We collect live deep-water animals for public aquariums from small charter boats, and now hire our vehicles by the day.
We want our own: a tethered, remotely operated underwater vehicle (ROV) that observes and takes samples.

1. Six vehicles a year. The first two must be with crews this season, so nothing may wait for special tooling.
2. Works at 500 m in sea water, several dives a day, sealed to IP68.
3. Runs on our existing tether: 300 V DC at up to 10 A, earth and one optical fibre. It ends in an M20 x 1.5 underwater connector with a moulded sleeve of 20 mm. Power on board: 2,400 W.
4. Ready to dive, it fits a deck space of 2.0 x 1.0 x 0.75 m and weighs no more than 110 kg in air.
5. Our crane hook needs an opening of 30 x 45 mm. Swell can jerk the lift to three times the weight.
6. Live pictures from straight down to 45 degrees above level, with its own light.
7. Picks up firm samples of up to 2 kg, and round ones up to 100 mm across, from the seabed at least 0.15 m ahead of its foremost point.
8. Takes soft animals up to 45 mm across without gripping them. They travel in a space of at least 3 litres where we can see them, and come out on deck without tools.
9. Holds station in a current of one knot, lies level with its gear stowed, and floats up by itself if power fails.
10. If commands stop, every motor stops.
11. The crew can change a failed thruster on deck with hand tools.
12. Build cost: aim for 60,000 euros each.

The builder can be any general engineering shop with machining, welding, sheet and tube work, moulding, casting, printing and electronics, in house or through the trade's usual suppliers.

# The design

**What 500 m and one knot ask for**

At 500 m the sea presses with 1,025 x 9.81 x 500 = 5.0 MPa. This sizes everything that stays dry. Anything else is better flooded or filled with oil.

One knot is 0.51 m/s. If the whole front, 0.9 x 0.6 m, counts as a bluff body with a drag coefficient of 1.2, drag is 0.5 x 1,025 x 1.2 x 0.54 x 0.26 = 86 N, before the tether's share. A jerk of 3 g on 101 kg, with oil and wires, pulls with 3.0 kN.

**Lift high, weight low**

Buoyancy goes on top and tools go low, so the vehicle rights itself. A block of syntactic foam is the usual answer. For the 29 kg of lift needed here, foam of density 0.4 takes about 46 litres, and must be bought as blocks, cut and sealed. Two hollow aluminium floats take 45 litres and use drawn tube and the lathe work that the pressure hull needs anyway. At six a year and 60,000 euros, the tubes win.

Each float is 140 mm across. Its wall is 4 mm in the middle bay of each tube and 3.3 in the outer bays, where hoop stress is 5.0 x 70 / 3.3 = 106 MPa, against about 240 for 6061-T6. Two ring frames pressed into each tube guard against buckling.

The frame is mostly 32 x 2 mm tube, bent, sawn and welded. Crossbars and beams are welded shut and add lift. The other tubes flood.

All this leaves an estimated 1.4 kg of lift at most. A 2 kg stone weighs about 1.2 kg in the sea, so with one aboard the vehicle might not rise. Two blocks of syntactic foam, 2 litres each, are therefore strapped on top of the floats, halfway along them, and add 4 x (1.025 - 0.4) = 2.5 kg.

**A hull that looks down as well as ahead**

A flat window would serve a camera that looks ahead, but not one that also looks straight down. A bought acrylic dome does nearly both: the camera tilts in it through 150 degrees, from straight down to 60 above level. The ring that holds the dome stands 11 mm ahead of the dome's centre. From a camera that tilts about that centre, it would hide the last 7 degrees before straight down, so the tilt axis lies 13 mm ahead of the centre. The dome is 77 mm in radius inside and the camera sweeps 62, which leaves 2.

Behind it lie two turned barrels of 204 mm. The thinner wall, 6 mm, bears 5.0 x 102 / 6 = 85 MPa. Apart from the arm's driver, the electronics sit on one chassis fixed to the rear cap, which draws out aft. Greased aluminium shoes carry the power tray's heat into the barrel.

The crane lifts the hull, and the frame hangs from it by three steel straps rated at 6 kN. The lifting lug is welded to a separate girdle bonded round the barrel, because welding would soften the barrel itself.

**Four thrusters, and what they leave out**

Two stern thrusters drive and steer, and two upright ones beside the hull raise and lower. An upright pair fore and aft would also control pitch, but on the centre line the hull is in the way. Four upright ones would cost two more pods. I accept a vehicle that can't trim its pitch or move sideways under power.

Each propeller takes 2 N m at 800 rpm, which is 168 W from a 200 W gear motor, and should give 85 N. The stern pair's 170 N leaves 84 N for the tether.

A dry pod would need a shaft seal for 50 bar. These pods are filled with oil, and a sprung bottle keeps it 0.3 bar above the sea, so a common lip seal is enough at any depth. Propellers are printed in PA12: twelve of each hand a year would not pay for moulds.

**An arm that holds without power**

The arm has yaw, shoulder, elbow, wrist roll and jaws. It measures 250 mm from shoulder to elbow and 357 from there to the fingertips.

Stretched out in air with 2 kg, the shoulder needs 2 x 9.81 x 0.607 = 12 N m for the load and an estimated 19 for the arm. A spur or planetary joint would need a brake to hold this. A single-start worm with a lead angle of 4.8 degrees locks itself, but passes only 38% of the motor's work:

- Shoulder: 3 N m x 36 x 0.38 = 41 N m; needs about 31.
- Elbow: 1.5 x 36 x 0.38 = 20.5 N m; needs about 13.
- Yaw: the same 20.5 N m; it turns about an upright axis, so it works mainly against drag.
- Wrist: 1.3 x 56 / 17 = 4.3 N m before losses; a load 50 mm off its axis needs 1. These are spur gears and don't lock.
- Jaws: 4.4 N m, or 56 N at the pads, against a 20 N stone. The fingers hook past the middle of round things up to 113 mm.

At the shoulder's 55 N m peak, the worm's bearings take 2.0 kN of thrust, of 2.2 allowed. One design of gear case serves yaw, shoulder and elbow. Every joint's motor has an absolute encoder, so nothing needs homing.

**Soft animals go by hose**

Jaws would crush them, so a pump draws them through a 63 mm hose into a clear acrylic canister. The pump sits behind a wall with 4 mm slots, which keeps the catch from the impeller. Out of the sea, water above the pump duct's lower edge runs out, and slots from top to bottom would leave about 37 mm over the floor. The wall is therefore closed and cemented in over its lower half, with its slots 6.5 mm apart above. That keeps about 109 mm of water. The flow has to pass down 16 cm² behind the wall, which costs an estimated tenth of it. The narrowest passage for the catch is the lid's 55 mm bore. The catch has 156 cm² x 216 mm = 3.4 litres. Three knurled nuts free the lid, and the canister slides out to port. Firm samples go into an open steel basket with a flat scoop ahead of it.

**Power and leads**

A bought 2,400 W converter makes 48 V. With every motor at its peak the loads take 46 A, or 2.2 kW; at full output, with 300 V at the vehicle, the tether carries 8.3 A. Thruster and lamp cables plug in outside the hull. The leads to shoulder, elbow and hand run in oil-filled tubes, so one compensator serves wiring and joints. The tether's sleeve is clamped on a boom behind the stern propellers.

**Building and servicing it**

The welded frame takes pump and canister first, then hull, thrusters, arm, basket, lamps, floats, foam and hose. Lead weights go on last, on the port skid, against the arm. A stern pod comes off with one plug and two collar screws. An upright pod also needs the top guard and its propeller removed.

**Check against the brief**

- Volume and tooling: met; no piece made for this vehicle needs a mould or die of its own. Delivery this season isn't shown: suppliers' lead times are to be asked.
- 500 m and IP68: the tubes of floats and hull hold 5.0 MPa by calculation: the floats yield at 11 and buckle at 13, the aft barrel at 14 and 21, and the edges of the fore barrel's ports bear 2.5 x 5.0 x 102 / 6.3 = 202 MPa, of 240. Dome, end caps, lamps and seals are to be proved in a pressure test, repeated as for several dives a day.
- Tether and power: connector met, with an M20 x 1.5 socket and a clamp for the 20 mm sleeve. 2,400 W on board takes 8.3 A of 10 only if 300 V arrives; at 10 A it needs 250 V. The buyer must give the tether's resistance, so that its voltage drop can be worked out.
- Space: met, about 1.70 x 0.90 x 0.61 m with the hose on, of 2.0 x 1.0 x 0.75. Mass: to be weighed; about 97 kg, and an estimated 101 of 110 with oil and wires, before the four changes below.
- Crane: opening met, 34 x 52 mm. Strength missed: the link is rated at 1 t, but 3.0 kN bends its M8 bolt by 3,000 / 8 x (10 + 4 x 1 + 2 x 11) = 13,500 N mm. That makes 270 MPa in a plain shank but 510 at the thread, which starts mid-gap, against 450 for A4-70. A bolt with a longer plain shank must replace it.
- View: met upward, 60 degrees above level. Downward, the dome's ring fills the after half of the picture. Off its centre, the dome also bends the view about 3 degrees forward, so the point straight below lies close to the ring's edge: whether it is seen is to be tested. If not, the ring must be thinner. Light straight down is missed. The three lamps all point ahead, so one must move under the hull, where neither arm nor basket shades it, and be aimed down. Its place, its bracket and its cable's way round the hull are to be worked out; light at steep angles is to be tested.
- Firm samples: size met. Reach met: the fingertips touch the seabed about 175 mm ahead of the hose, the foremost part. The joints carry 2 kg, but hovering with it at full reach may dip the bow by an estimated 21 degrees. Heavy samples are taken with the skids on the bottom.
- Soft animals: size, volume and tool-free removal met. Sight is met only on deck and missed during the dive: the canister is clear, but no camera looks at it under water. The sample camera must be moved to face it, with a light on the canister, and loses its view ahead. Places, brackets and cables for both are to be worked out. Out of the sea, about 109 mm of water stays over the floor. The catch must be moved at once; whether 1.7 litres will do until then is a question for the buyer.
- One knot: to be tested. Level: to be trimmed in water. Floating up: to be tested. With the foam, and less 0.2 kg for its bands, lift is an estimated 1.4 + 2.5 - 0.2 = 3.7 kg at most, and 2.5 with a 2 kg stone aboard. With the basket empty, the upright thrusters hold it down.
- Motors stop: met for thrusters and pump, whose drivers have watchdogs. The arm's driver has one too, but its commands pass through the control board, which also drives yaw and camera tilt itself. All of these depend on the board's firmware. A separate watchdog circuit on the board therefore listens for the console's commands by itself, and cuts the power of every motor when none has come for half a second: to be tested.
- Thruster change: hand tools are enough, but with the floats on, a stern pod and its guard have to leave aft through a narrow gap under the crossbar. To be tried on deck for both pairs.
- Cost: not costed; bought parts and shop hours have to be priced against the 60,000 euros before release.

Other weak spots: the arm's free leads bend tighter than is usual and count as wearing parts, whose life has yet to be found by a flexing test. The side lamp limits the outstretched arm to about 20 degrees to starboard. Round samples can roll off the flat scoop. A stone could fall on the crew during the lift, so the basket needs a front wall, no sample may stay on the scoop ahead of it, and the arm's way over the wall needs a test. Slewed low toward the basket, the fingers would catch its rim, and from about 105 degrees of yaw the forearm would strike the dome. The controller must therefore raise the arm before it turns that far: to be tested. The wall's height and the arm's way over it are to be worked out together.

I haven't yet put four changes into the model that follows, and its release waits for all of them: the lifting link's bolt with a longer plain shank, the lamp aimed down, the sample camera at the canister with its light, and the basket's front wall.

design.py (build123d, millimetres) builds the pieces and their assembly, and ends with product, the parts list, where each made piece names the folder of its shop programs. Its other words: bodies: what moves as one, the first standing still; joins: how the copies of a body hold; joints: a tree, each at 0 in the pose drawn; stops: copies that meet at the end of a range; couples: gears, screws, belts and cables; cables: drawn only; order: each copy with the way it comes from, and how far; show: about six seconds of the product at work; yearly: how many are made in a year; spec: the ratings, loads, sizes and flows of such a product; drives: what moves each axis; tools: tool points with their payload; balances: it walks, flies, swims or balances; harnesses: wires and cables with their ends, holds and runs, cut to length. Part 1 of 6:

FILE: design.py
"""Observation and sampling ROV for 500 m: open frame, two floats, camera hull, four thrusters, five-function arm and suction sampler.
x runs to port, y aft from the joint of the float noses, z up from the skids."""
from collections import defaultdict, namedtuple
from math import acos, asin, atan2, cos, degrees, floor, hypot, pi, radians, sin, tan

from build123d import *


UP, DOWN, AFT, FORE, PORT, STBD = (0, 0, 1), (0, 0, -1), (0, 1, 0), (0, -1, 0), (1, 0, 0), (-1, 0, 0)
BASE = (Align.CENTER, Align.CENTER, Align.MIN)
HANG = (Align.CENTER, Align.CENTER, Align.MAX)

# ---------------------------------------------------------------- standards
PITCH = {3: 0.5, 4: 0.7, 5: 0.8, 6: 1, 8: 1.25, 10: 1.5, 12: 1.5, 20: 1.5}  # M12 and M20 are fine, as on cable glands
CLEAR = {3: 3.4, 4: 4.5, 5: 5.5, 6: 6.6, 8: 9}
CAP_HEAD = {3: (5.5, 2.5), 4: (7, 3), 5: (8.5, 4), 6: (10, 5), 8: (13, 6)}  # ISO 4762: head, key
BUTTON_HEAD = {3: (5.7, 1.65, 2), 4: (7.6, 2.2, 2.5), 5: (9.5, 2.75, 3), 6: (10.5, 3.3, 4)}  # ISO 7380: head, height, key
NUT = {5: (8, 4.7, 6.2), 6: (10, 5.2, 7), 8: (13, 6.8, 9.2)}  # ISO 4032 and 10511: flats, height, height with insert
GROOVE = {1.5: (1.15, 2.1), 2: (1.5, 2.7), 2.65: (2, 3.6), 3.55: (2.7, 4.8)}  # ISO 3601, by cord: depth, width
BEARINGS = {696: (6, 15, 5), 6804: (20, 32, 7), 6902: (15, 28, 7), 7001: (12, 28, 8), 7902: (15, 28, 7)}
ANGULAR = (7001, 7902)  # angular contact
SEAL_W, SEAL_LEAD = 7, 2.8  # DIN 3760 lip seals; each track is thinner than its bearing's seat, and a cone of 20 degrees leads the lip onto it
FIT, PIN_FIT = 0.06, 0.03  # taken off a spigot's diameter, and off the hole for a pin
PRESS, SEAT = 0.01, 0.006  # bearings: M7 in housings, which are warmed to 80 C to take them, and k5 on shafts
PORT_THREAD, PORT_REACH, SPOT_FACE = 12, 8, 21  # penetrators and glands
PENETRATOR_H, OUTLET_X, OUTLET_Z, GLAND_H = 15, 20, 10, 22
DOWEL, BORE_LEAD, CABLE_D, OIL_WAY, OIL_GROOVE = 3, 1, 6, 3, (4, 1.5)
DOWEL_HOLE, TIE_HOLE = DOWEL - PIN_FIT, 8
ELBOW_BORE, TUBE_IN = 6, 10  # a lead's tube is gripped this deep in the outlet; its cores, 3 across together, leave half of its bore of 4 to the oil
BLEED_THREAD, NIPPLE_THREAD, SMALL_SPOT = 4, 6, 10  # bleed screws and fill nipples
DISC_ANODE = (CLEAR[4], 24, 6)  # on each housing that paint or a band insulates from the frame; their seats, and the earth screw's, are scraped bare
SERRATED, BOND_LAND = {4: (4.3, 8, 0.5), 5: (5.3, 10, 0.6)}, 0.3  # DIN 6798 washers, pressed flat, and the depth of the bare spot face that they bite into
# Bonding screws carry earth and the anodes' current across every spigot joint of hull, floats and pods. Their lands and threads are masked from anodising and paint;
# they go in with conductive zinc paste, and are sealed over once each joint measures under 0.1 ohm
# Every other screw in a tapped metal hole is set with medium thread locker, which also keeps the sea out of the thread.

Drilled = namedtuple("Drilled", "kind d depth at way")  # kind: drill, flat, ream, tap or tap through
Round = namedtuple("Round", "radius")  # in a profile: an arc to the next point
Teeth = namedtuple("Teeth", "module count start width helix phase", defaults=(0, 0))
Worm = namedtuple("Worm", "module pitch_d start end gap_at")
Motor = namedtuple("Motor", "d length boss boss_h pcd screw shaft reach key")
Feather = namedtuple("Feather", "width length in_shaft in_hub")  # DIN 6885
Socket = namedtuple("Socket", "label kind x y turn nets")
Lamp = namedtuple("Lamp", "body head glass length")


def holes(kind, d, depth, spots):
    return [Drilled(kind, d, depth, Vector(at), Vector(way)) for at, way in spots]


def polar(radius, angle):
    return radius * cos(radians(angle)), radius * sin(radians(angle))


def on_top(z, points, way=DOWN):
    return [((x, y, z), way) for x, y in points]


def bolt_circle(pcd, count, start=0):
    return [polar(pcd / 2, start + 360 * k / count) for k in range(count)]


def grid(x, y):
    return [(a * x, b * y) for a in (-1, 1) for b in (-1, 1)]


def radial(d, z, angles):
    return [((*polar(d / 2, a), z), (*polar(-1, a), 0)) for a in angles]


def counterbored(size, thickness, spots):
    return holes("drill", CLEAR[size], thickness, spots) + holes("flat", CAP_HEAD[size][0] + 1, size + 0.2, spots)


def ports(d, z, angles, wall, face=1.5):
    """Spot-faced, tapped holes for penetrators in a round wall."""
    return holes("flat", SPOT_FACE, face, radial(d, z, angles)) + holes("tap through", PORT_THREAD, wall, radial(d - 2 * face, z, angles))


def small_port(size, d, z, angle, wall, face=0.5):
    """The same for a bleed screw or a fill nipple."""
    return holes("flat", SMALL_SPOT, face, radial(d, z, [angle])) + holes("tap through", size, wall, radial(d - 2 * face, z, [angle]))


def anode_seats(spots):
    return holes("tap", 4, 7.5, spots)


def bond_lands(size, d, length, angles):
    """Under the radial screws at both ends of a tube."""
    return [h for z in (SPIGOT_SCREW, length - SPIGOT_SCREW) for h in holes("flat", SERRATED[size][1] + 1, BOND_LAND, radial(d, z, angles))]


def key_at(motor):
    """The middle of the key in a motor's shaft."""
    return motor.reach - 1 - motor.key.length / 2


def run_out(motor, d, z):
    """The cross hole in which the slotting tool ends the keyway of a blind socket."""
    return holes("drill", motor.key.width + 0.5, d / 2 - 1, radial(d, z, [0]))


def tapped(table):
    return [h for h in table if h.kind.startswith("tap")]


def groove(d, z, cord, side=1):
    """The corners of an O-ring groove from z upward; side -1 puts it in a bore."""
    depth, width = GROOVE[cord]
    root = round(d) - 2 * side * depth
    return [(d, z), (root, z), (root, z + width), (d, z + width)][::side]


def lead_angle(worm):
    return degrees(asin(worm.module / worm.pitch_d))


def lead(worm):
    return pi * worm.module / cos(radians(lead_angle(worm)))


def tip_d(teeth):
    return teeth.module * (teeth.count / cos(radians(teeth.helix)) + 2)


# Turned profiles are (diameter, z) or (diameter, z, chamfer): up the outside, then down the inside.

# ---------------------------------------------------------------- floats
FLOAT_D, FLOAT_L, FLOAT_JOINT = 140, 1390, 26
FLOAT_X, FLOAT_Z = 380, 430
FLOAT_TUBE_L = (FLOAT_L - FLOAT_JOINT) / 2
FLOAT_HOLLOW, FLOAT_RECESS = 113, 126
FLOAT_STOCK, FLOAT_WALL, FLOAT_BORE = 4, 3.3, 134  # walls of the middle bay and of the bored outer bays; at 500 m, 5 MPa; the tube yields at 11 MPa and buckles between its frames at 13
SPIGOT_L, SPIGOT_SCREW, SPIGOT_RINGS, BIG_CORD = 32, 7, (15, 23), 3.55  # floats and hull alike
ROOT_STEP, ROOT_L, SPIGOT_PLAY = 1.9, 10.5, 0.12
FLOAT_SPIGOT = FLOAT_BORE - SPIGOT_PLAY
FLOAT_ROOT = FLOAT_SPIGOT + ROOT_STEP
FLOAT_SCREWS = (210, 270, 330)
FRAME_AT, FRAME_W, FRAME_H, FRAME_RIM, FRAME_WEB = 202, 12, 15, 3, 4  # a ring frame of T section goes in from each end, too long to tip in the bore
FRAME_SEAT, FRAME_GRIP, FRAME_LEAD = 133, 0.08, 2  # it is pressed into an H7 seat, up to the shoulder that the middle bay makes; depth only tightens it


def disc(d, bore, thickness):
    return [(d, 0, 0.3), (d, thickness, 0.3), (bore, thickness, 0.3), (bore, 0, 0.3)]


def spigot_root(d, z):
    """The step that takes the radial screws; the O-rings pass the screw holes of the wider mouth untouched."""
    return [(d + ROOT_STEP, z), (d + ROOT_STEP, z + ROOT_L), (d, z + ROOT_L + 2.5)]


def spigot_up(d, z):
    return [*spigot_root(d, z), *(p for at in SPIGOT_RINGS for p in groove(d, z + at, BIG_CORD)), (d, z + SPIGOT_L, 1)]


def flare(bore, z):
    """Down the inside of a spigot, which is thick only under its screws."""
    return [(bore + 10, z + SPIGOT_L, 0.5), (bore + 10, z + 16), (bore, z + 11)]


def downward(points):
    return [(p[0], -p[1], *p[2:]) for p in reversed(points)]


def barrel(d, wall, bore, length, low=SPIGOT_L + 2, high=SPIGOT_L + 2, ramp=0, seat=()):
    """A tube bored at both ends, with 20 degree lead-ins for the O-rings. ramp: a cone that leads on into the narrower middle; seat: further steps, from each end inward."""
    mouth, land = ROOT_L + 0.5, ROOT_L + 3.2
    near, far = ([(bore + 2, 0, 0.2), (bore + 2, mouth), (bore, land), (bore, deep), (d - 2 * wall, deep + ramp), *seat] for deep in (low, high))
    return [(d, 0, 0.2), (d, length, 0.2), *((p[0], length - p[1], *p[2:]) for p in far), *reversed(near)]


FRAME_STEPS = [(FLOAT_D - 2 * FLOAT_WALL, FRAME_AT - FRAME_LEAD), (FRAME_SEAT, FRAME_AT), (FRAME_SEAT, FRAME_AT + FRAME_W), (FLOAT_D - 2 * FLOAT_STOCK, FRAME_AT + FRAME_W)]
FLOAT_TUBE = barrel(FLOAT_D, FLOAT_WALL, FLOAT_BORE, FLOAT_TUBE_L, ramp=FRAME_LEAD, seat=FRAME_STEPS)
FRAME_HALF = [(FRAME_SEAT + FRAME_GRIP, FRAME_W / 2, 0.2), (FRAME_SEAT - 2 * FRAME_RIM, FRAME_W / 2), (FRAME_SEAT - 2 * FRAME_RIM, FRAME_WEB / 2), (FRAME_SEAT - 2 * FRAME_H, FRAME_WEB / 2, 0.3)]
FLOAT_FRAME = [*downward(FRAME_HALF), *FRAME_HALF]
FLOAT_NOSE = [(0, -FLOAT_D / 2), Round(FLOAT_D / 2), (FLOAT_D, 0), *spigot_up(FLOAT_SPIGOT, 0), *flare(FLOAT_HOLLOW, 0), (FLOAT_HOLLOW, 2), (FLOAT_RECESS, 2), (FLOAT_RECESS, -18), (FLOAT_HOLLOW, -18),
              (FLOAT_HOLLOW, -33), (97, -44), (76, -53), (50, -60), (0, -60)]
FLOAT_TAIL = [(0, -10), (FLOAT_D, -10, 3), (FLOAT_D, 0), *spigot_up(FLOAT_SPIGOT, 0), *flare(FLOAT_HOLLOW, 0), (FLOAT_HOLLOW, 3, 3), (0, 3)]
FLOAT_RING = [*downward(spigot_up(FLOAT_SPIGOT, 0)), (FLOAT_D, 0, 0.3), (FLOAT_D, FLOAT_JOINT, 0.3), *spigot_up(FLOAT_SPIGOT, FLOAT_JOINT), *flare(FLOAT_HOLLOW, FLOAT_JOINT),
              (FLOAT_HOLLOW, FLOAT_JOINT + 2), (FLOAT_RECESS, FLOAT_JOINT + 2), (FLOAT_RECESS, -2), (FLOAT_HOLLOW, -2), *downward(flare(FLOAT_HOLLOW, 0))]
FLOAT_END_HOLES = holes("tap", 4, 7, radial(FLOAT_ROOT, SPIGOT_SCREW, FLOAT_SCREWS))
FLOAT_RING_HOLES = [h for z in (-SPIGOT_SCREW, FLOAT_JOINT + SPIGOT_SCREW) for h in holes("tap", 4, 7, radial(FLOAT_ROOT, z, FLOAT_SCREWS))]
FLOAT_VENT = holes("tap through", PORT_THREAD, 13, on_top(-10, [(0, 32)], UP))  # lets the air out as the float is closed, and takes the vacuum test
FLOAT_ANODE = anode_seats(on_top(-10, [(0, -36)], UP))
FLOAT_TAIL_HOLES = FLOAT_END_HOLES + FLOAT_VENT + FLOAT_ANODE
FLOAT_TUBE_HOLES = [h for z in (SPIGOT_SCREW, FLOAT_TUBE_L - SPIGOT_SCREW) for h in holes("drill", CLEAR[4], FLOAT_WALL, radial(FLOAT_D, z, FLOAT_SCREWS))]
FLOAT_LANDS = bond_lands(4, FLOAT_D, FLOAT_TUBE_L, FLOAT_SCREWS)

# ---------------------------------------------------------------- hull
HULL_Z, HULL_D, RING_D = 308, 204, 218
FORE_WALL, AFT_WALL, HULL_BORE, HULL_CLEAR = 7, 6, 194, 170  # the aft barrel yields at 14 MPa and buckles at 21
HULL_SPIGOT, HULL_RECESS = HULL_BORE - SPIGOT_PLAY, 184
HULL_ROOT = HULL_SPIGOT + ROOT_STEP
DOME_RING_Y, FORE_BARREL_Y, CENTRE_RING_Y, AFT_BARREL_Y, CAP_Y = 295, 355, 695, 725, 1010
DOME_D, DOME_WALL, DOME_FLANGE_D, DOME_FLANGE_T = 174, 10, 187, 12  # wall and flange
DOME_RING_T, GASKET_T = 10, 1
DOME_SCREWS = bolt_circle(203, 12)
DOME_Y = DOME_RING_Y + DOME_RING_T + GASKET_T
DOME_RING = [(RING_D, 0, 2), (RING_D, DOME_RING_T, 0.5), (DOME_D + 2, DOME_RING_T, 0.5), (DOME_D + 2, 0, 2)]
DOME_RING_HOLES = counterbored(5, DOME_RING_T, on_top(0, DOME_SCREWS, UP))
FLANGE_L, DOME_SEAT, DOME_SEAL_Z = FORE_BARREL_Y - DOME_RING_Y - DOME_RING_T, GASKET_T + DOME_FLANGE_T, 6
DOME_BORE = DOME_D - 2 * DOME_WALL  # the seat carries the dome's whole wall
RIBS, RIB_W, RIB_FROM, RIB_FILLET = len(DOME_SCREWS), 8, 18, 8.5
FRONT_FLANGE = [(RING_D, 0, 0.5), (RING_D, RIB_FROM), (208, FLANGE_L), *spigot_up(HULL_SPIGOT, FLANGE_L), (HULL_CLEAR, FLANGE_L + SPIGOT_L, 5), (HULL_CLEAR, FLANGE_L), (HULL_RECESS, FLANGE_L), (HULL_RECESS, 27),
                (DOME_BORE, 27), (DOME_BORE, DOME_SEAT), (DOME_FLANGE_D, DOME_SEAT), *groove(DOME_FLANGE_D, DOME_SEAL_Z, 2.65, -1), (DOME_FLANGE_D, 0, 0.5)]
HULL_SCREWS = range(45, 360, 90)


def root_threads(*zs):
    return [h for z in zs for h in holes("tap", 5, 7.5, radial(HULL_ROOT, z, HULL_SCREWS))]


def barrel_holes(length):
    return [h for z in (SPIGOT_SCREW, length - SPIGOT_SCREW) for h in holes("drill", CLEAR[5], AFT_WALL, radial(HULL_D, z, HULL_SCREWS))]


FRONT_FLANGE_HOLES = holes("tap", 5, 13, on_top(0, DOME_SCREWS, UP)) + root_threads(FLANGE_L + SPIGOT_SCREW)
FORE_BARREL_L, AFT_BARREL_L, CENTRE_RING_L = CENTRE_RING_Y - FORE_BARREL_Y, CAP_Y - AFT_BARREL_Y, AFT_BARREL_Y - CENTRE_RING_Y
FORE_BARREL = barrel(HULL_D, FORE_WALL, HULL_BORE, FORE_BARREL_L)
AFT_BARREL = barrel(HULL_D, AFT_WALL, HULL_BORE, AFT_BARREL_L, ramp=4)  # 14 degrees, for the heat shoes
LUG_Y, LUG_L, LUG_W, LUG_GAP, LUG_PIN, LUG_R, LUG_FLOOR = 615, 50, 34, 12, 20, 14, 4
LIFTING_LINK = (10, 34, 70)  # wire, inside width and length: upright, it leaves 34 x 52 for a hook
LUG_HOLES = holes("drill", CLEAR[8], LUG_W, [((LUG_W / 2, 0, LUG_PIN), STBD)])
GIRDLE_D, GIRDLE_W, GIRDLE_SCREWS, GIRDLE_SCREW_Y = 212, 58, (75, 105), 20  # the lug is welded to this ring, so that the barrel keeps its temper
GLUE_GAP = 0.2
GIRDLE = disc(GIRDLE_D, HULL_D + GLUE_GAP, GIRDLE_W)
GIRDLE_HOLES = holes("tap through", 4, 4.5, radial(GIRDLE_D, GIRDLE_W / 2 + GIRDLE_SCREW_Y, GIRDLE_SCREWS))
GIRDLE_DIMPLES = holes("flat", CLEAR[4], 2.6, radial(HULL_D, LUG_Y + GIRDLE_SCREW_Y - FORE_BARREL_Y, GIRDLE_SCREWS))
FORE_PORTS = ports(HULL_D, 45, (62, 90, 118), FORE_WALL, 0.7) + ports(HULL_D, 215, (30, 62, 118), FORE_WALL, 0.7)
FORE_BARREL_HOLES, AFT_BARREL_HOLES = barrel_holes(FORE_BARREL_L) + FORE_PORTS + GIRDLE_DIMPLES, barrel_holes(AFT_BARREL_L)
FORE_LANDS, AFT_LANDS = (bond_lands(5, HULL_D, length, HULL_SCREWS) for length in (FORE_BARREL_L, AFT_BARREL_L))
CENTRE_RING = [*downward(spigot_up(HULL_SPIGOT, 0)), (RING_D, 0, 1), (RING_D, CENTRE_RING_L, 1), *spigot_up(HULL_SPIGOT, CENTRE_RING_L), *flare(HULL_CLEAR, CENTRE_RING_L), *downward(flare(HULL_CLEAR, 0))]
STRAP_FROM, STRAP_TO, STRAP_W, STRAP_T = 706, 1080, 24, 4
CENTRE_RING_HOLES = root_threads(-SPIGOT_SCREW, CENTRE_RING_L + SPIGOT_SCREW) + holes("tap", 8, 14, radial(RING_D, STRAP_FROM - CENTRE_RING_Y, (270, 90)))
CAP_NECK_D, CAP_NECK, CAP_L = 198, (6, 55), 100  # no wider than the barrels: it draws out aft between the stern guards, with the chassis on it
CAP_END, CAP_ROOM, CAP_RECESS = 18, 156, (10, 62)
CAP_FLOOR = CAP_L - CAP_END
REAR_CAP = [*downward(spigot_up(HULL_SPIGOT, 0)), (HULL_D, 0, 0.3), (HULL_D, CAP_NECK[0], 0.5), *((CAP_NECK_D, z) for z in CAP_NECK), (HULL_D, CAP_NECK[1], 0.5), (HULL_D, CAP_L, 4), (0, CAP_L), (0, CAP_FLOOR),
            (CAP_ROOM, CAP_FLOOR, 2), (CAP_ROOM, CAP_RECESS[1]), *((HULL_RECESS, z) for z in CAP_RECESS[::-1]), (HULL_CLEAR, CAP_RECESS[0]), *downward(flare(HULL_CLEAR, 0))]
RODS = [polar(70, a) for a in (20, 160, 215, 325)]
CAP_TOP_PORTS = ports(CAP_NECK_D, 26, (60, 120), 7, 0.7)
EYE_FACE, EYE_SHANK = 1, 25
EYE_SPACER = (8.4, 20, (RING_D - HULL_D) / 2 + EYE_FACE)
EYE_SEAT = holes("flat", SPOT_FACE, EYE_FACE, radial(HULL_D, STRAP_TO - CAP_Y, [90])) + holes("tap", 8, 15, radial(HULL_D - 2 * EYE_FACE, STRAP_TO - CAP_Y, [90]))
CAP_END_PORTS = holes("tap through", PORT_THREAD, CAP_END, on_top(CAP_L, [(36, 46), (-36, 46), (0, 54), (0, 22)]))
TETHER_DROP = 30
TETHER_PORT = holes("tap through", 20, CAP_END, on_top(CAP_L, [(0, -TETHER_DROP)]))
KEEL_THREAD = holes("tap", 8, 15, radial(HULL_D, STRAP_TO - CAP_Y, [270]))  # a bolt up through the tether boom keys the hull to the frame
VENT_PORT = holes("tap through", PORT_THREAD, CAP_END, on_top(CAP_L, [(45, -5)]))
EARTH_WASHER, EARTH_LUG_T = SERRATED[4], 0.8  # its teeth bite into the cap and the ring lug
EARTH_HOLE = holes("tap", 4, 8.5, on_top(CAP_FLOOR, [(-45, -12)], UP))
CAP_ANODES = anode_seats(on_top(CAP_L, [polar(82, a) for a in (250, 290)]))
REAR_CAP_HOLES = root_threads(-SPIGOT_SCREW) + holes("tap", 5, 10, on_top(CAP_FLOOR, RODS, UP)) + EYE_SEAT + CAP_TOP_PORTS + CAP_END_PORTS + TETHER_PORT + VENT_PORT + EARTH_HOLE + CAP_ANODES + KEEL_THREAD

# ---------------------------------------------------------------- electronics chassis
DISC_D, DISC_T, DISC_YS, DISC_WINDOW, DISC_BAR = HULL_CLEAR - 0.8, 3, (372, 708, 1000), 126, (-22, 11)
VIDEO_D, VIDEO_NOTCH = 4.4, DISC_WINDOW / 2 + 3  # the video cable is pushed into a notch, 70 from the motor leads
FRONT_DISC_TOP = 33  # open above this, for the hand that plugs the bow leads
TRAY_W, TRAY_T, TRAY_LEVEL, TAB_W, TAB_XS = 126, 4, -10, 16, (50, -24)
TRAY_Z = HULL_Z + TRAY_LEVEL
TRAY_TOP = TRAY_Z + TRAY_T
FORE_TRAY_L, AFT_TRAY_L = (b - a - DISC_T for a, b in zip(DISC_YS, DISC_YS[1:]))
FORE_TRAY_Y, AFT_TRAY_Y = ((a + b + DISC_T) / 2 for a, b in zip(DISC_YS, DISC_YS[1:]))
ROD_L, ROD_IN = 738, 9
BOARD_W, BOARD_L, BOARD_T, BOARD_Y, BOARD_LIFT, BOARD_HOLE = 116, 200, 1.6, 482, 6, 3.2
BOARD_SCREWS = [(x, y) for x in (-53, 53) for y in (-95, 0, 95)]
BOARD_SOCKETS = {
    "J1": Socket("SUPPLY", "XT90", 0, 80, 0, ["GND", "+48V"]),
    **{f"J{n + 1}": Socket(f"DRIVER {n}", "Mini-Fit", x, 76, 0, ["BUS_A", "BUS_B", f"DRIVE{n}_48V", "GND"]) for n, x in enumerate((-21, 21, -34, 34, -47), 1)},
    "J7": Socket("MODEM", "Micro-Fit", 47, 76, 0, ["+12V", "GND", "BUS_A", "BUS_B"]),
    "J8": Socket("DEPTH", "XH", 46, 60, 0, ["+12V", "DEPTH"]),
    "J9": Socket("CAMERA", "XH", 8, -93, 0, ["+12V", "GND", "ZOOM_TX", "ZOOM_RX", "VIDEO1_P", "VIDEO1_N"]),
    "J10": Socket("TILT", "PH", -22, -93, 0, ["TILT_M1", "TILT_M2", "+3V3", "GND", "ANGLE_A", "ANGLE_B"]),  # another series than the camera's: neither plug fits the other's socket
    **{f"J{n}": Socket("LAMP", "Micro-Fit", x, -76, 0, ["LAMP_48V", "LAMP_RETURN"]) for n, x in ((11, -14), (12, 0), (13, 14))},
    "J14": Socket("SAMPLE CAMERA", "XH", 36, -93, 0, ["SAMPLE_12V", "GND", "VIDEO2_P", "VIDEO2_N"]),
    "J15": Socket("YAW", "Micro-Fit", -46, -76, 0, ["YAW_M1", "YAW_M2", "YAW_3V3", "GND", "ANGLE_A", "ANGLE_B"]),
    "J16": Socket("ARM", "Micro-Fit", -29, -76, 0, ["ARM_48V", "GND", "ARM_A", "ARM_B"]),
    "J18": Socket("VIDEO", "XH", 42, -78, 0, ["VIDEO1_P", "VIDEO1_N", "VIDEO2_P", "VIDEO2_N", "GND"]),
    "J19": Socket("LEAK", "PH", 53, -40, 90, ["LEAK", "GND"]),
}
LEAK_PROBE = (10, 20, 3)  # on the middle disc, with its wick on the floor of the centre ring, over which either barrel spills
LEAK_PROBE_DROP = (DISC_D - LEAK_PROBE[1]) / 2 - 0.2
FORE_TRAY_HOLES = holes("tap through", 3, TRAY_T, on_top(TRAY_T, [(x, y + BOARD_Y - FORE_TRAY_Y) for x, y in BOARD_SCREWS]))
TRAY_WINDOW, TRAY_WINDOW_Y = (50, 70), 120
MODULE, MODULE_EAR, EAR_T = (50, 62, 16), 36, 2
MODULE_SPOTS = [(x, y) for y in (-88, 0, 88) for x in (-29, 29)]
SUPPLY_SOCKET, MOTOR_SOCKET = (0, -18, 9.8, 9.8, 9), (0, 18, 12, 5.8, 6)  # x, y, the plug's width, thickness and depth
MODEM_SOCKET, VIDEO_SOCKET = (12, -20, 7.2, 8.6, 6), (-12, -20, 15, 6, 6)
SOCKET_H, FIBRE_Y, FIBRE_Z = 3, 10, 26
CONVERTER, CONVERTER_SCREWS = (96, 200, 40), grid(14, 106)
AFT_TRAY_HOLES = holes("tap through", 3, TRAY_T, on_top(TRAY_T, [(x, y + s * MODULE_EAR) for x, y in MODULE_SPOTS for s in (-1, 1)] + CONVERTER_SCREWS))
# Two bridges lead the tray's 120 W into the barrel with a drop of 30 K. Only a greased metal shoe slides on the bore; the soft pad lies behind it and presses it out, and two pins take the drag.
BRIDGE_L, BRIDGE_Y, BRIDGE_X, BRIDGE_SCREWS = 210, 10, 58.5, (-75, -25, 25, 75)
SHOE_R, SHOE_W, SHOE_T, SHOE_RAMP, SHOE_PIN, SHOE_PIN_IN = HULL_D / 2 - AFT_WALL, 20, 4, (6, 1.5), 99, 5.5
GAP_PAD, GAP_PAD_SET = (190, SHOE_W, 2.5), 2
BRIDGE_FACE = SHOE_R - SHOE_T - GAP_PAD_SET
BRIDGE_CORNER, BRIDGE_HALF = hypot(BRIDGE_FACE, SHOE_W / 2), degrees(atan2(SHOE_W / 2, BRIDGE_FACE))
SHOE_ANGLE = degrees(asin(TRAY_LEVEL / BRIDGE_CORNER)) - BRIDGE_HALF
BRIDGE = [(50, TRAY_LEVEL), (50, TRAY_LEVEL - 11), *(polar(BRIDGE_CORNER, SHOE_ANGLE + s * BRIDGE_HALF) for s in (-1, 1))]
BRIDGE_PINS = holes("ream", DOWEL_HOLE, SHOE_PIN_IN + 1, [p for s in (-1, 1) for p in radial(2 * BRIDGE_FACE, s * SHOE_PIN, [SHOE_ANGLE])])
SHOE_HOLES = holes("drill", DOWEL + 0.2, SHOE_T, on_top(SHOE_T, [(s * SHOE_PIN, 0) for s in (-1, 1)]))
BRIDGE_HOLES = holes("tap", 3, 8, [((BRIDGE_X, TRAY_LEVEL, z), FORE) for z in BRIDGE_SCREWS])
TRAY_BRIDGE_HOLES = holes("drill", CLEAR[3], TRAY_T, on_top(TRAY_T, [(s * BRIDGE_X, BRIDGE_Y + y) for s in (-1, 1) for y in BRIDGE_SCREWS]))

# ---------------------------------------------------------------- camera
BACKLASH = 0.06  # in modules, on each wheel
PINION = Teeth(0.8, 17, 6, 8)
TILT_TEETH = Teeth(0.8, 51, 1.5, 5)
TILT_CENTRES = PINION.module * (PINION.count + TILT_TEETH.count) / 2
PINION_BLANK = [(11.4, 0, 0.3), (11.4, PINION.start), (tip_d(PINION), PINION.start), (tip_d(PINION), 14), (5, 14), (5, 0)]
PINION_HOLES = holes("tap through", 3, 4, radial(11.4, 3, [0]))
CAMERA, CAMERA_FRONT = (50, 56, 92), 32
TIE_MOUNT, TIE_MOUNT_SLOT, TIE_MOUNT_AT = (10, 10, 3), (3, 1.2), (12, -16, CAMERA[2] / 2 - 4)  # on the camera's back: the lead leaves it along the tilt axis, and twists as the camera turns
CRADLE_T, CRADLE_R, CRADLE_DEPTH = 1.5, 1.5, 48
CRADLE_X = CAMERA[0] / 2 + CRADLE_T
CAMERA_SCREWS, TRUNNION_SCREWS = grid(10, 16), bolt_circle(20, 2, 90)
CHEEK_X, CHEEK_T, CHEEK_R, CHEEK_LOW = 42, 6, 13, -23
TILT_Y = DOME_Y - 13  # ahead of the dome's ring, which would hide the last 7 degrees before straight down; the camera clears the dome by 2
CHEEK_L = DISC_YS[0] - TILT_Y
CHEEK_SCREWS = (5, -17)
JOURNAL = CHEEK_X - CRADLE_X
TRUNNION_END = [(8.5, JOURNAL), (6 + SEAT, JOURNAL), (6 + SEAT, JOURNAL + 6, 0.5), (0, JOURNAL + 6)]
TILT_WHEEL = [(0, 0), (27, 0, 0.3), (27, 1.5), (tip_d(TILT_TEETH), 1.5), (tip_d(TILT_TEETH), 6.5), (8.5, 6.5), *TRUNNION_END]
TILT_STUB = [(0, 0), (27, 0, 0.3), (27, 6.5, 0.3), (8.5, 6.5), *TRUNNION_END]
TRUNNION_HOLES = holes("drill", CLEAR[3], 6.5, on_top(6.5, TRUNNION_SCREWS))
SERVO, SERVO_SCREWS = (42, 20, 24), [(14, 0), (26, 0)]
CHEEK_HOLES = (holes("ream", 15 - PRESS, CHEEK_T, on_top(CHEEK_T, [(0, 0)])) + holes("ream", 12, CHEEK_T, on_top(CHEEK_T, [(TILT_CENTRES, 0)]))
               + holes("drill", CLEAR[3], CHEEK_T, on_top(CHEEK_T, [(TILT_CENTRES + x, y) for x, y in SERVO_SCREWS]))
               + holes("tap", 3, 8, [((CHEEK_L, y, CHEEK_T / 2), STBD) for y in CHEEK_SCREWS]))

# ---------------------------------------------------------------- frame
TUBE_D, TUBE_WALL, BEND_R = 32, 2, 96
SILL_W, SILL_H, BRACE_D = 40, 25, 25
SKID_Z = TUBE_D / 2
SIDE_X, SIDE_TOP, SIDE_FRONT, SIDE_BACK = 345, 305, 120, 1260
SIDE_HALF = (SIDE_BACK - SIDE_FRONT) / 2
SIDE_HOOP = [(0, 0, 0), (0, -SIDE_HALF, 0), (0, -SIDE_HALF, SIDE_TOP - SKID_Z), (0, 0, SIDE_TOP - SKID_Z)]
SIDE_HOOP_HOLES = holes("drill", 6, TUBE_D, [((0, -60, -TUBE_D / 2), UP), ((0, -60, SIDE_TOP), DOWN)])  # the hoops flood; crossbars and beams are welded shut
CROSSBAR_YS, SILL_YS, MID_SADDLE_Y = (440, 1340), (500, 1000), 818
SILL_TOP = SKID_Z + SILL_H / 2
COPE = 7  # a coped end stops this far short of the axis of the tube that it meets
RAIL = [(0, COPE, 0), (0, SILL_YS[1] - CROSSBAR_YS[0], 0), (0, SILL_YS[1] - CROSSBAR_YS[0], SILL_TOP - FLOAT_Z)]
RAIL_COPE = holes("flat", TUBE_D, TUBE_D + 2, [((TUBE_D / 2 + 1, 0, 0), STBD)])
SADDLE_T, SADDLE_L, SADDLE_ANGLE = 5, 80, 22
SADDLE_X = FLOAT_X - FLOAT_D / 2 - SADDLE_T
PAD = (18, 14, 2)  # the bands pass between rail and saddle
RAIL_X = SADDLE_X - PAD[2] - TUBE_D / 2
FERRULE_L = 14
FERRULE = disc(42, TUBE_D + 0.2, FERRULE_L)
BAND_W, BAND_T = 10, 0.8
LIFT_FOAM, FOAM_YS = (70, 260, 30), (660, 575, 745)  # thickness, length and half angle of a 2 litre block on each float, no wider than the float; its middle and its two bands
FLOAT_BAND_YS, HULL_BAND_YS = (416, 800, 836, 1366), (747, 803)
HULL_STRAP_W, HULL_STRAP_T, HULL_STRAP_YS = 20, 1, (476, 524, 978)  # T-bolt straps hang the frame from the hull: 2 kN of preload and 0.35 more a leg in a 3 g recovery, of 6 rated
T_BOLT, T_BOLT_EYE, T_BOLT_SPAN, T_BOLT_TURN = (8, 70), 15, 40, 60
GUSSET_T = 8
GUSSET = [(-108, -16), (-60, -16), (-36, -56), (-36, -124), (-58, -124), (-108, -28)]  # from the float's axis
TOW_TAB, TOW_TAB_X = (16, 18, 4), -206
BEAM_Z = HULL_Z - HULL_D / 2 - SADDLE_T - TUBE_D / 2
PEDESTAL_L = BEAM_Z + TUBE_D / 2 - SILL_TOP
BRACE_XS, BRACE_RUN = (250, 18), SILL_YS[1] - SILL_YS[0] - SILL_W
BRACE_L, BRACE_ANGLE = hypot(BRACE_XS[0] - BRACE_XS[1], BRACE_RUN), degrees(atan2(BRACE_XS[0] - BRACE_XS[1], BRACE_RUN))
SILL_SPAN, POST_SPAN, STERN_SPAN = 2 * SIDE_X, SIDE_TOP - SKID_Z, 2 * RAIL_X


def copes(span, width):
    return holes("flat", TUBE_D, width + 2, [((width / 2 + 1, 0, z), STBD) for z in (0, span)])


def tether_clamp_holes(height):
    return holes("drill", CLEAR[6], height, [((s * TETHER_BOLT, height, 0), FORE) for s in (-1, 1)])


SILL_HOLES, POST_HOLES = (copes(span, SILL_W) + holes("drill", 6, 2 * TUBE_WALL, [((SILL_W / 2, 0, z), STBD) for z in (40, span - 40)]) for span in (SILL_SPAN, POST_SPAN))  # box tubes flood
BRACE_HOLES, PEDESTAL_HOLES = (holes("drill", 6, d, [((0, d / 2, z), FORE) for z in (24, length - 24)]) for d, length in ((BRACE_D, BRACE_L), (TUBE_D, PEDESTAL_L)))  # so do the tubes that end on them
RAIL_DRAIN = holes("drill", 6, TUBE_D, [((TUBE_D / 2, RAIL[-1][1], RAIL[-1][2] + 14), STBD)])
BOW_PLATE, BOW_PLATE_T = [(-16, 10), (33, 10), (33, 92), (15, 120), (15, 192), (-16, 192)], 6  # from the starboard skid's line
WEIGHT, WEIGHT_BOLT, WEIGHTS, WEIGHT_PITCH, BALLAST_Y, BALLAST_T = (80, 56, 25), 27, 4, 57, 1057, 4  # on the port skid they level the vehicle against the arm
BALLAST_OUT = 2 * WEIGHT_BOLT  # outboard of the skid, under the float
WEIGHT_YS = [(k - (WEIGHTS - 1) / 2) * WEIGHT_PITCH for k in range(WEIGHTS)]
BALLAST_HOLES = holes("drill", CLEAR[6], BALLAST_T, on_top(BALLAST_T, [(s * WEIGHT_BOLT, y) for y in WEIGHT_YS for s in (-1, 1)]))
# The tether's moulded sleeve runs straight from its socket to a clamp on this boom, 76 behind the propellers, and leaves it pointing aft for the rope eye
BOOM_L, BOOM_PLATE, TETHER_SLEEVE, TETHER_CLAMP_W, TETHER_CAP_H, TETHER_BOLT = 305, (64, 30, 4), 20, 24, 22, 23
TETHER_CLAMP_Y, BOOM_TOP = SILL_YS[1] + BOOM_L - BOOM_PLATE[1] / 2, BEAM_Z + TUBE_D / 2
TETHER_POST_H = HULL_Z - TETHER_DROP - BOOM_TOP - BOOM_PLATE[2]
KEEL_BUSH_D, KEEL_BUSH_L = 16, TUBE_D + SADDLE_T
KEEL_BUSH = disc(KEEL_BUSH_D - 0.1, CLEAR[8], KEEL_BUSH_L)
BOOM_HOLES = copes(BOOM_L, TUBE_D)[:1] + holes("drill", KEEL_BUSH_D, TUBE_D + 6, [((0, TUBE_D / 2, STRAP_TO - SILL_YS[1]), FORE)])
BOOM_PLATE_HOLES = holes("drill", CLEAR[6], BOOM_PLATE[2], on_top(BOOM_PLATE[2], [(s * TETHER_BOLT, 0) for s in (-1, 1)]))

# ---------------------------------------------------------------- thrusters
HEAVE_X, HEAVE_Y, STERN_X = 200, 775, 214
POD_D, POD_WALL, POD_BORE, POD_TAIL_AT, POD_NOSE_AT = 82, 7, 70, -111, 125  # stations from the collar
POD_L, POD_SPIGOT, POD_CORD, POD_SCREWS = POD_NOSE_AT - POD_TAIL_AT, POD_BORE - FIT, 2.65, (0, 90, 180, 270)
NOSE_SPIGOT, TAIL_SPIGOT, NOSE_L, POD_RING, PLATE_T = 30, 24, 40, 16, 6
POD_ROOT = POD_SPIGOT + ROOT_STEP
POD_TUBE = barrel(POD_D, POD_WALL, POD_BORE, POD_L, TAIL_SPIGOT + 1, NOSE_SPIGOT + PLATE_T)
POD_TAIL_SCREWS, POD_NOSE_SCREWS = (holes("drill", CLEAR[4], 7, radial(POD_D, z, POD_SCREWS)) for z in (SPIGOT_SCREW, POD_L - SPIGOT_SCREW))
POD_GLAND_AT, POD_OIL_AT = -70, 43
POD_PORTS = ports(POD_D, POD_GLAND_AT - POD_TAIL_AT, [180], POD_WALL) + ports(POD_D, POD_OIL_AT - POD_TAIL_AT, [0], POD_WALL)
POD_FILL, POD_DRAIN = (small_port(size, POD_D, at - POD_TAIL_AT, 0, POD_WALL) for size, at in ((NIPPLE_THREAD, -66), (BLEED_THREAD, -82)))
POD_BONDS = [h for z in (SPIGOT_SCREW, POD_L - SPIGOT_SCREW) for h in holes("tap through", 4, 5.5, radial(POD_D, z, [135]))]  # a set screw bears on the bare root of each spigot
POD_TUBE_HOLES = POD_TAIL_SCREWS + POD_NOSE_SCREWS + POD_PORTS + POD_FILL + POD_DRAIN + POD_BONDS
TAIL_FLAT, TAIL_END = polar(POD_D / 2, -60)  # the seat of an anode
POD_TAIL = [(0, TAIL_END), (2 * TAIL_FLAT, TAIL_END), Round(POD_D / 2), (POD_D, 0), *spigot_root(POD_SPIGOT, 0), *groove(POD_SPIGOT, POD_RING, POD_CORD), (POD_SPIGOT, TAIL_SPIGOT, 1),
            (46, TAIL_SPIGOT, 7), (46, -23), (0, -23)]
POD_ANODE = anode_seats(on_top(TAIL_END, [(0, 0)], UP))
POD_TAIL_HOLES = holes("tap", 4, 8.5, radial(POD_ROOT, SPIGOT_SCREW, POD_SCREWS))
NOSE_RING, NOSE_BEARING, NOSE_SEAL, POD_SEAL = -22, 7, 32, (14, 24)
NOSE_SHOULDER = NOSE_BEARING + BEARINGS[6902][2]
POD_NOSE = [(POD_SPIGOT, -NOSE_SPIGOT, 1), *groove(POD_SPIGOT, NOSE_RING, POD_CORD), *downward(spigot_root(POD_SPIGOT, 0)), (POD_D, 0, 0.5), (POD_D, 6), (72, 20), (40, NOSE_L), (POD_SEAL[1], NOSE_L, 0.8), (POD_SEAL[1], NOSE_SEAL),
            (18, NOSE_SEAL), (18, NOSE_SEAL - 3), (23, NOSE_SEAL - 3), (23, NOSE_SHOULDER), (28 - PRESS, NOSE_SHOULDER), (28 - PRESS, -NOSE_SPIGOT, 0.5)]
POD_DOWEL = (27, 0)
POD_NOSE_HOLES = holes("tap", 4, 10, radial(POD_ROOT, -SPIGOT_SCREW, POD_SCREWS)) + holes("drill", DOWEL + 0.1, 6, on_top(-NOSE_SPIGOT, [POD_DOWEL], UP))
POD_BLEED = small_port(BLEED_THREAD, 72, 27, 180, 14, 11)  # lets the last air out from behind the seal
MOTOR_KEY = Feather(3, 12, 1.8, 1.4)  # the section above DIN's for 8, as gear motors of this torque have it; its flank bears 81 MPa at a thruster's peak and 86 at the shoulder's
POD_MOTOR = Motor(60, 150, 22, 2.5, 40, 4, 8, 20, MOTOR_KEY)
POD_MOTOR_AT, LEAD_BOSS = POD_NOSE_AT - NOSE_SPIGOT - PLATE_T, 24


def motor_screws(motor, x=0):
    return [(x + a, b) for a, b in bolt_circle(motor.pcd, 4, 45)]


POD_PLATE, POD_OIL_WAY = disc(POD_SPIGOT, POD_MOTOR.boss + 0.05, PLATE_T), (0, 31.5)  # oil passes to the open bearings and the seal
POD_PLATE_HOLES = counterbored(4, PLATE_T, on_top(PLATE_T, motor_screws(POD_MOTOR))) + holes("ream", DOWEL_HOLE, PLATE_T, on_top(PLATE_T, [POD_DOWEL])) + holes("drill", OIL_WAY, PLATE_T, on_top(PLATE_T, [POD_OIL_WAY]))
SOCKET = [(0, 16), (8.03, 16), (8.03, 0.5, 0.3), (15 + SEAT, 0.5, 0.5), (15 + SEAT, 7), (19, 7), (19, 15)]  # takes the motor's keyed shaft, which floats in it endwise; origin on the motor plate
SOCKET_HOLES = run_out(POD_MOTOR, 19, 12.4)
HUB_AT, HUB_L, HUB_D, PIN_AT = 73, 46, 38, 76  # from the motor plate
HUB_WASHER, HUB_NIP = (10.5, 20, 2), 0.3  # the nut squeezes the hub by the nip, against this washer and a shoulder
HUB_END = HUB_AT + HUB_L - HUB_NIP
PROP_THREAD, SPINNER_THREAD = (141, HUB_END + 3), (12, 24)  # M8, from and to
PROP_SEAT, PROP_SHOULDER = (NOSE_SPIGOT + NOSE_BEARING, NOSE_SPIGOT + NOSE_SHOULDER + 0.5), HUB_AT - HUB_WASHER[2]
PROP_SHAFT = [*SOCKET, (17, 15), (17, PROP_SEAT[0]), (15 + SEAT, PROP_SEAT[0]), (15 + SEAT, PROP_SEAT[1]), (POD_SEAL[0], PROP_SEAT[1] + BORE_LEAD), (POD_SEAL[0], PROP_SHOULDER - SEAL_LEAD), (12, PROP_SHOULDER),
              (10, PROP_SHOULDER), (10, HUB_END), (6, HUB_END), (6, PROP_THREAD[1]), (8, PROP_THREAD[1]), (8, PROP_THREAD[0], 1), (0, PROP_THREAD[0])]
PROP_SHAFT_HOLES = SOCKET_HOLES + holes("ream", DOWEL_HOLE, 10.2, radial(10.2, PIN_AT, [0]))
BLADE = [(11, 26, 56, 7), (34, 52, 36, 5.5), (56, 76, 24, 4.5), (76, 72, 18, 3.6), (90, 48, 15, 2.8), (97, 18, 14, 2)]  # radius, chord, angle, thickness
IMPELLER_D, IMPELLER_HUB, IMPELLER_BLADE = 80, (52, 36), [(14, 26, 28, 4), (30, 40, 16, 3.2), (42, 50, 12, 2.6)]  # at 3000 rpm and 0.43 N m: about 3.2 l/s against 0.17 bar, 0.2 bar throttled
SPINNER = [(30, 0, 0.5), (30, 8), Round(40), (12, 33), Round(8), (0, 35.7), (0, 28), (6.8, 28), (6.8, SPINNER_THREAD[1]), (8, SPINNER_THREAD[1]), (8, SPINNER_THREAD[0]),
           (18, SPINNER_THREAD[0]), (18, 0, 0.5)]
SPINNER_HOLES = holes("tap through", 3, 6.5, radial(30, 4.5, [90]))  # a set screw on a flat of the lock nut holds it in both senses
COLLAR_W, COLLAR_FOOT, COLLAR_LUG, COLLAR_SCREW, COLLAR_GAP = 36, 79, 56, 50, 0.5
COLLAR_HOLES = holes("tap through", 5, 16, [((s * COLLAR_SCREW, -COLLAR_GAP, 0), FORE) for s in (-1, 1)])  # on through the fillet behind each lug
COLLAR_CAP_HOLES = holes("drill", CLEAR[5], 15.5, [((s * COLLAR_SCREW, 16, 0), FORE) for s in (-1, 1)])
STERN_Z = BEAM_Z + TUBE_D / 2 + COLLAR_FOOT
HEAVE_BEAM_L = 2 * (HEAVE_X - COLLAR_FOOT)
BEAM_TAB_T = 5  # keys the heave beam to the centre ring
BEAM_TAB_Z = HULL_Z - RING_D / 2 - BEAM_TAB_T
BEAM_TAB_L = HEAVE_Y - STRAP_FROM - TUBE_D / 2 * cos(asin(2 * (BEAM_TAB_Z - BEAM_Z) / TUBE_D))
GUARD_R, GUARD_WIRE, GUARD_ATS, GUARD_BAND_D, GUARD_BAND_W = 108, 4.5, (178, 214), 88, 16  # the rings leave 207 between them for the rear cap
GUARD_BAND = disc(GUARD_BAND_D, POD_D + 0.1, GUARD_BAND_W)

RUNG_L = GUARD_ATS[1] - GUARD_ATS[0] - GUARD_WIRE  # a rung ties the two rings midway between each two struts
RUNG_R = GUARD_R + 2  # it passes the blade tips, and clears them by 10
GUARD_BAND_HOLES = holes("drill", CLEAR[4], 4, radial(GUARD_BAND_D, GUARD_BAND_W - SPIGOT_SCREW, POD_SCREWS))
STRUT_ROD, SET_DOWN = 5, 0.04  # the struts cross the rings on the outside, and sink into them as they are welded
STRUT_SPAN = GUARD_R + GUARD_WIRE / 2 - SET_DOWN - GUARD_BAND_D / 2
GUARD_STRUT, WIRE_BEND = [(0, 0, 0), (0, 0, 20), (STRUT_SPAN, 0, 58), (STRUT_SPAN, 0, 109)], 9
HOOP_ROD, HOOP_R, HOOP_TIP, HOOP_END, HOOP_TAB, HOOP_BOLT = 8, 113, 48, RAIL_X + 11, (18, 32, 3), 15
HOOP = [(HOOP_END - HOOP_TIP, -HOOP_R, 0), (0, -HOOP_R, 0), (0, HOOP_R, 0), (HOOP_END - HOOP_TIP, HOOP_R, 0)]
HOOP_Z = FLOAT_Z + TUBE_D / 2 + HOOP_TAB[2] + HOOP_ROD / 2
RAIL_BOLTS = holes("drill", CLEAR[5], TUBE_D, on_top(TUBE_D / 2, [(0, HEAVE_Y + s * (HOOP_R - HOOP_BOLT) - CROSSBAR_YS[0]) for s in (-1, 1)]))
STAY_ROD, STAY_YS = 6, (724, 772)
STAY_Z = HULL_Z + RING_D / 2 + STRAP_T + STAY_ROD / 2
STAY_RISE = HOOP_Z - (HOOP_ROD + STAY_ROD) / 2 - STAY_Z
HOOP_STAY = [(-62, 20, STAY_RISE), (-42, 20, STAY_RISE), (-12, 0, 0), (12, 0, 0), (42, 20, STAY_RISE), (62, 20, STAY_RISE)]

# ---------------------------------------------------------------- arm: the worm joint of yaw, shoulder and elbow, inside
ARM_X, YAW_Y, UPPER_ARM = -245, 100, 250
STOW, FOLD, SPLAY = 12, 30, 32  # the upper arm's rise aft; the forearm's angle to it; the shoulder's motor passes the elbow's
CASE_R, CASE_BACK, CASE_TOP, CASE_W, CASE_CORNER, CENTRES = 39, 55, 60, 48, 6, 36
WHEEL_ROOM, WORM_ROOM, WORM_FLOOR, CAN_BORE = 60, 28 - PRESS, -32, 42
JOINT_WORM = Worm(1.5, 17.8, 25, 53, CASE_R)
JOINT_TEETH = Teeth(1.5, 36, -7, 14, lead_angle(JOINT_WORM))  # throated: at the shoulder's 40 N m the flanks bear 440 MPa, of 520 allowed
HOB_RELIEF, JOINT_EASE, JAW_EASE = 2, 0.06, 0.12  # the throat curves two modules wider than the worm needs, and each flank is eased, so that it bears in the middle
WORM_SHIM = (20, 27.9, 0.5)  # DIN 988, picked to leave the worm no end play
JOINT_MOTOR = Motor(36, 110.5, 22, 2.5, 28, 3, 8, 20, MOTOR_KEY)
MOTOR_PLUG, MOTOR_PLUG_X = (4.7, 14, 6.5), -6  # a JST PH 6 socket is sunk in the back of each arm motor
WORM_D, WORM_FAR = JOINT_WORM.pitch_d + 2 * JOINT_WORM.module, CASE_R - WORM_FLOOR - 8
WORM_JOURNAL = BEARINGS[7001][0] - 0.02  # the far bearing lies in a blind bore, where no anvil backs its inner ring: the journal slides in and is bonded
WORM_BLANK = [*SOCKET, (13.5, 15), (13.5, JOINT_WORM.start), (WORM_D, JOINT_WORM.start), (WORM_D, JOINT_WORM.end), (13.8, JOINT_WORM.end), (13.8, WORM_FAR), (WORM_JOURNAL, WORM_FAR), (WORM_JOURNAL, WORM_FAR + 8, 0.5), (0, WORM_FAR + 8)]
WHEEL_HUB = (20.02, 34, 26)  # bore, diameter, length
KEY, KEY_FLOOR, KEYWAY_TOP, KEY_ANGLES = (6, 25), 6.5, 12.8, (0, 180)  # DIN 6885; two bear 56 MPa at the shoulder's rated torque, 77 at its peak
LINK_T, LINK_AT, LINK_R, SHAFT_D, EYE_FLATS, COVER_IN = 8, 38, 24, 17, 13, 16
SHAFT_FLATS = EYE_FLATS - 0.04  # ground, so that they slide into the broached eye and leave the link only 0.2 degrees of play each way
TURNTABLE_T, FORK_CLEAR, END_GAP, EYE_PILOT = 16, 86, 0.3, 12.5
SHAFT_END, YAW_SHAFT_END = (LINK_AT + t - END_GAP for t in (LINK_T, TURNTABLE_T))
SHAFT_SEAT, SHAFT_COLLAR, JOINT_SEAL = BEARINGS[6804][0], 23, (19, 30)
SHAFT_SEAT_END = COVER_IN + BEARINGS[6804][2] + 0.5
WHEEL_SPACER = disc(SHAFT_COLLAR, SHAFT_SEAT + 0.1, COVER_IN - WHEEL_HUB[2] / 2)


def joint_shaft(low, high):
    """It steps down toward each end: wheel and bearing, the seal's track, and the link's flats, which the lip passes untouched."""
    d, hub = SHAFT_SEAT + SEAT, WHEEL_HUB[2] / 2
    under, over = ([(d, SHAFT_SEAT_END), (JOINT_SEAL[0], SHAFT_SEAT_END + BORE_LEAD), (JOINT_SEAL[0], LINK_AT - SEAL_LEAD), (SHAFT_D, LINK_AT), *[(SHAFT_D, z, 1)] * (z > LINK_AT), (0, z)] for z in (low, high))
    return [*downward(under), (d, -COVER_IN), (SHAFT_COLLAR, -COVER_IN), (SHAFT_COLLAR, -hub), (d, -hub), *over]


JOINT_SHAFT, YAW_SHAFT = joint_shaft(SHAFT_END, SHAFT_END), joint_shaft(LINK_AT, YAW_SHAFT_END)
JOINT_SHAFT_HOLES, YAW_SHAFT_HOLES = holes("tap", 6, 16, [((0, 0, SHAFT_END), DOWN), ((0, 0, -SHAFT_END), UP)]), holes("tap", 6, 16, [((0, 0, YAW_SHAFT_END), DOWN)])
COVER_SCREWS, COVER_T, COVER_H, COVER_RING, COVER_SEAL = bolt_circle(68, 4, 45), 6, 13, -5.5, 5.5
COVER_SPIGOT = CASE_W / 2 - COVER_IN
COVER = [(WHEEL_ROOM - FIT, -COVER_SPIGOT, 0.8), *groove(WHEEL_ROOM - FIT, COVER_RING, 2), (WHEEL_ROOM - FIT, 0), (2 * CASE_R - 1, 0, 0.3), (2 * CASE_R - 1, COVER_T, 0.8), (58, COVER_T), (58, COVER_H, 0.5),
         (JOINT_SEAL[1], COVER_H, 0.4), (JOINT_SEAL[1], COVER_SEAL), (27, COVER_SEAL), (27, 7 - COVER_SPIGOT), (32 - PRESS, 7 - COVER_SPIGOT), (32 - PRESS, -COVER_SPIGOT, 0.5)]
COVER_HOLES = holes("drill", CLEAR[4], COVER_T, on_top(COVER_T, COVER_SCREWS))
# End stops: pins in the links run in a half-round groove of each cover.
STOP_PIN, STOP_R, STOP_REACH, STOP_GROOVE = (8, 14), 22, 6.5, (8.2, 6)
RANGES = {"yaw": [-45, 135], "shoulder": [0, 180], "elbow": [FOLD - 180, 0]}
LINK_TURN = {"yaw": 0, "shoulder": 90 + STOW - SPLAY, "elbow": -FOLD}  # where the link points, seen from the case
GROOVE_TURN = {"yaw": 90, "shoulder": 180, "elbow": -90}  # and the middle of the groove


def stop_pins(name):
    return [polar(STOP_R, a) for a in sorted({GROOVE_TURN[name] + side - LINK_TURN[name] - limit for side, limit in zip((-90, 90), RANGES[name])})]


def stop_holes(name, thickness):
    return holes("ream", STOP_PIN[0] - PIN_FIT, thickness, on_top(thickness, stop_pins(name)))


CAN_D, CAN_L, CAN_END, CAN_FLANGE, CAN_SCREWS, CAN_RING = 44, 118, 8, 6, grid(19, 19), -6
CAN_SPIGOT = CASE_BACK - CASE_R - PLATE_T
MOTOR_CAN = [(CAN_BORE - FIT, -CAN_SPIGOT, 0.5), *groove(CAN_BORE - FIT, CAN_RING, 1.5), (CAN_BORE - FIT, 0), (64, 0), (64, CAN_FLANGE), (CAN_D, CAN_FLANGE), (CAN_D, CAN_L, 2), (0, CAN_L),
             (0, CAN_L - CAN_END), (37, CAN_L - CAN_END), (37, -CAN_SPIGOT, 0.3)]
CAN_BLEED = holes("tap through", BLEED_THREAD, CAN_END, on_top(CAN_L, [(0, 15)]))
CAN_HOLES = holes("drill", CLEAR[4], CAN_FLANGE, on_top(0, CAN_SCREWS, UP)) + CAN_BLEED + holes("tap through", PORT_THREAD, CAN_END, on_top(CAN_L, [(0, 0)]))
JOINT_DOWEL, JOINT_OIL_WAY = 17.5, (0, -17)
JOINT_PLATE = disc(CAN_BORE - FIT, JOINT_MOTOR.boss + 0.05, PLATE_T)[:2] + [(20, PLATE_T, 0.3), (20, 2.7), (JOINT_MOTOR.boss + 0.05, 2.7), (JOINT_MOTOR.boss + 0.05, 0, 0.3)]
JOINT_PLATE_HOLES = (holes("drill", CLEAR[3], PLATE_T, on_top(PLATE_T, motor_screws(JOINT_MOTOR))) + holes("flat", 6, 2, on_top(PLATE_T, motor_screws(JOINT_MOTOR)))
                     + holes("ream", DOWEL_HOLE, PLATE_T, on_top(PLATE_T, [(0, JOINT_DOWEL)])) + holes("drill", OIL_WAY, PLATE_T, on_top(PLATE_T, [JOINT_OIL_WAY])))
MOUNT_Y, MOUNT_PITCH = 52, 28
MOUNTS = [(k * MOUNT_PITCH, MOUNT_Y) for k in (-1, 0, 1)]
SHIELD_SCREWS, BUMPER_SCREWS, BUMPER, BUMPER_AT = [(-21, 0), (21, 0)], [(x, y) for x in (-18, 18) for y in (-8, 0, 8)], (72, 32, 5), -22
CASE_PORT = holes("tap through", PORT_THREAD, 12, [((26, CASE_TOP, 0), FORE)])  # for the oil
CASE_HOLES = (CASE_PORT + [h for s in (1, -1) for h in holes("tap", 4, 7.5, on_top(s * CASE_W / 2, COVER_SCREWS, (0, 0, -s))) + holes("tap", 6, 10, on_top(s * CASE_W / 2, MOUNTS, (0, 0, -s)))]
              + holes("tap", 4, 11.5, [((CASE_BACK, CENTRES + y, z), STBD) for y, z in CAN_SCREWS]) + holes("drill", DOWEL + 0.1, 5, [((CASE_R, CENTRES, JOINT_DOWEL), STBD)])
              + holes("tap", 5, 10, [((x, -CASE_R, z), AFT) for x, z in SHIELD_SCREWS]) + holes("tap", 4, 6.5, [((-CASE_R, BUMPER_AT + y, z), PORT) for z, y in BUMPER_SCREWS]))
WORM_BORES = [h for kind, d, to in (("bore", CAN_BORE, CASE_R), ("bore", WORM_ROOM, WORM_FLOOR - WORM_SHIM[2]), ("flat", 20, WORM_FLOOR - 2)) for h in holes(kind, d, CASE_BACK - to, [((CASE_BACK, CENTRES, 0), STBD)])]
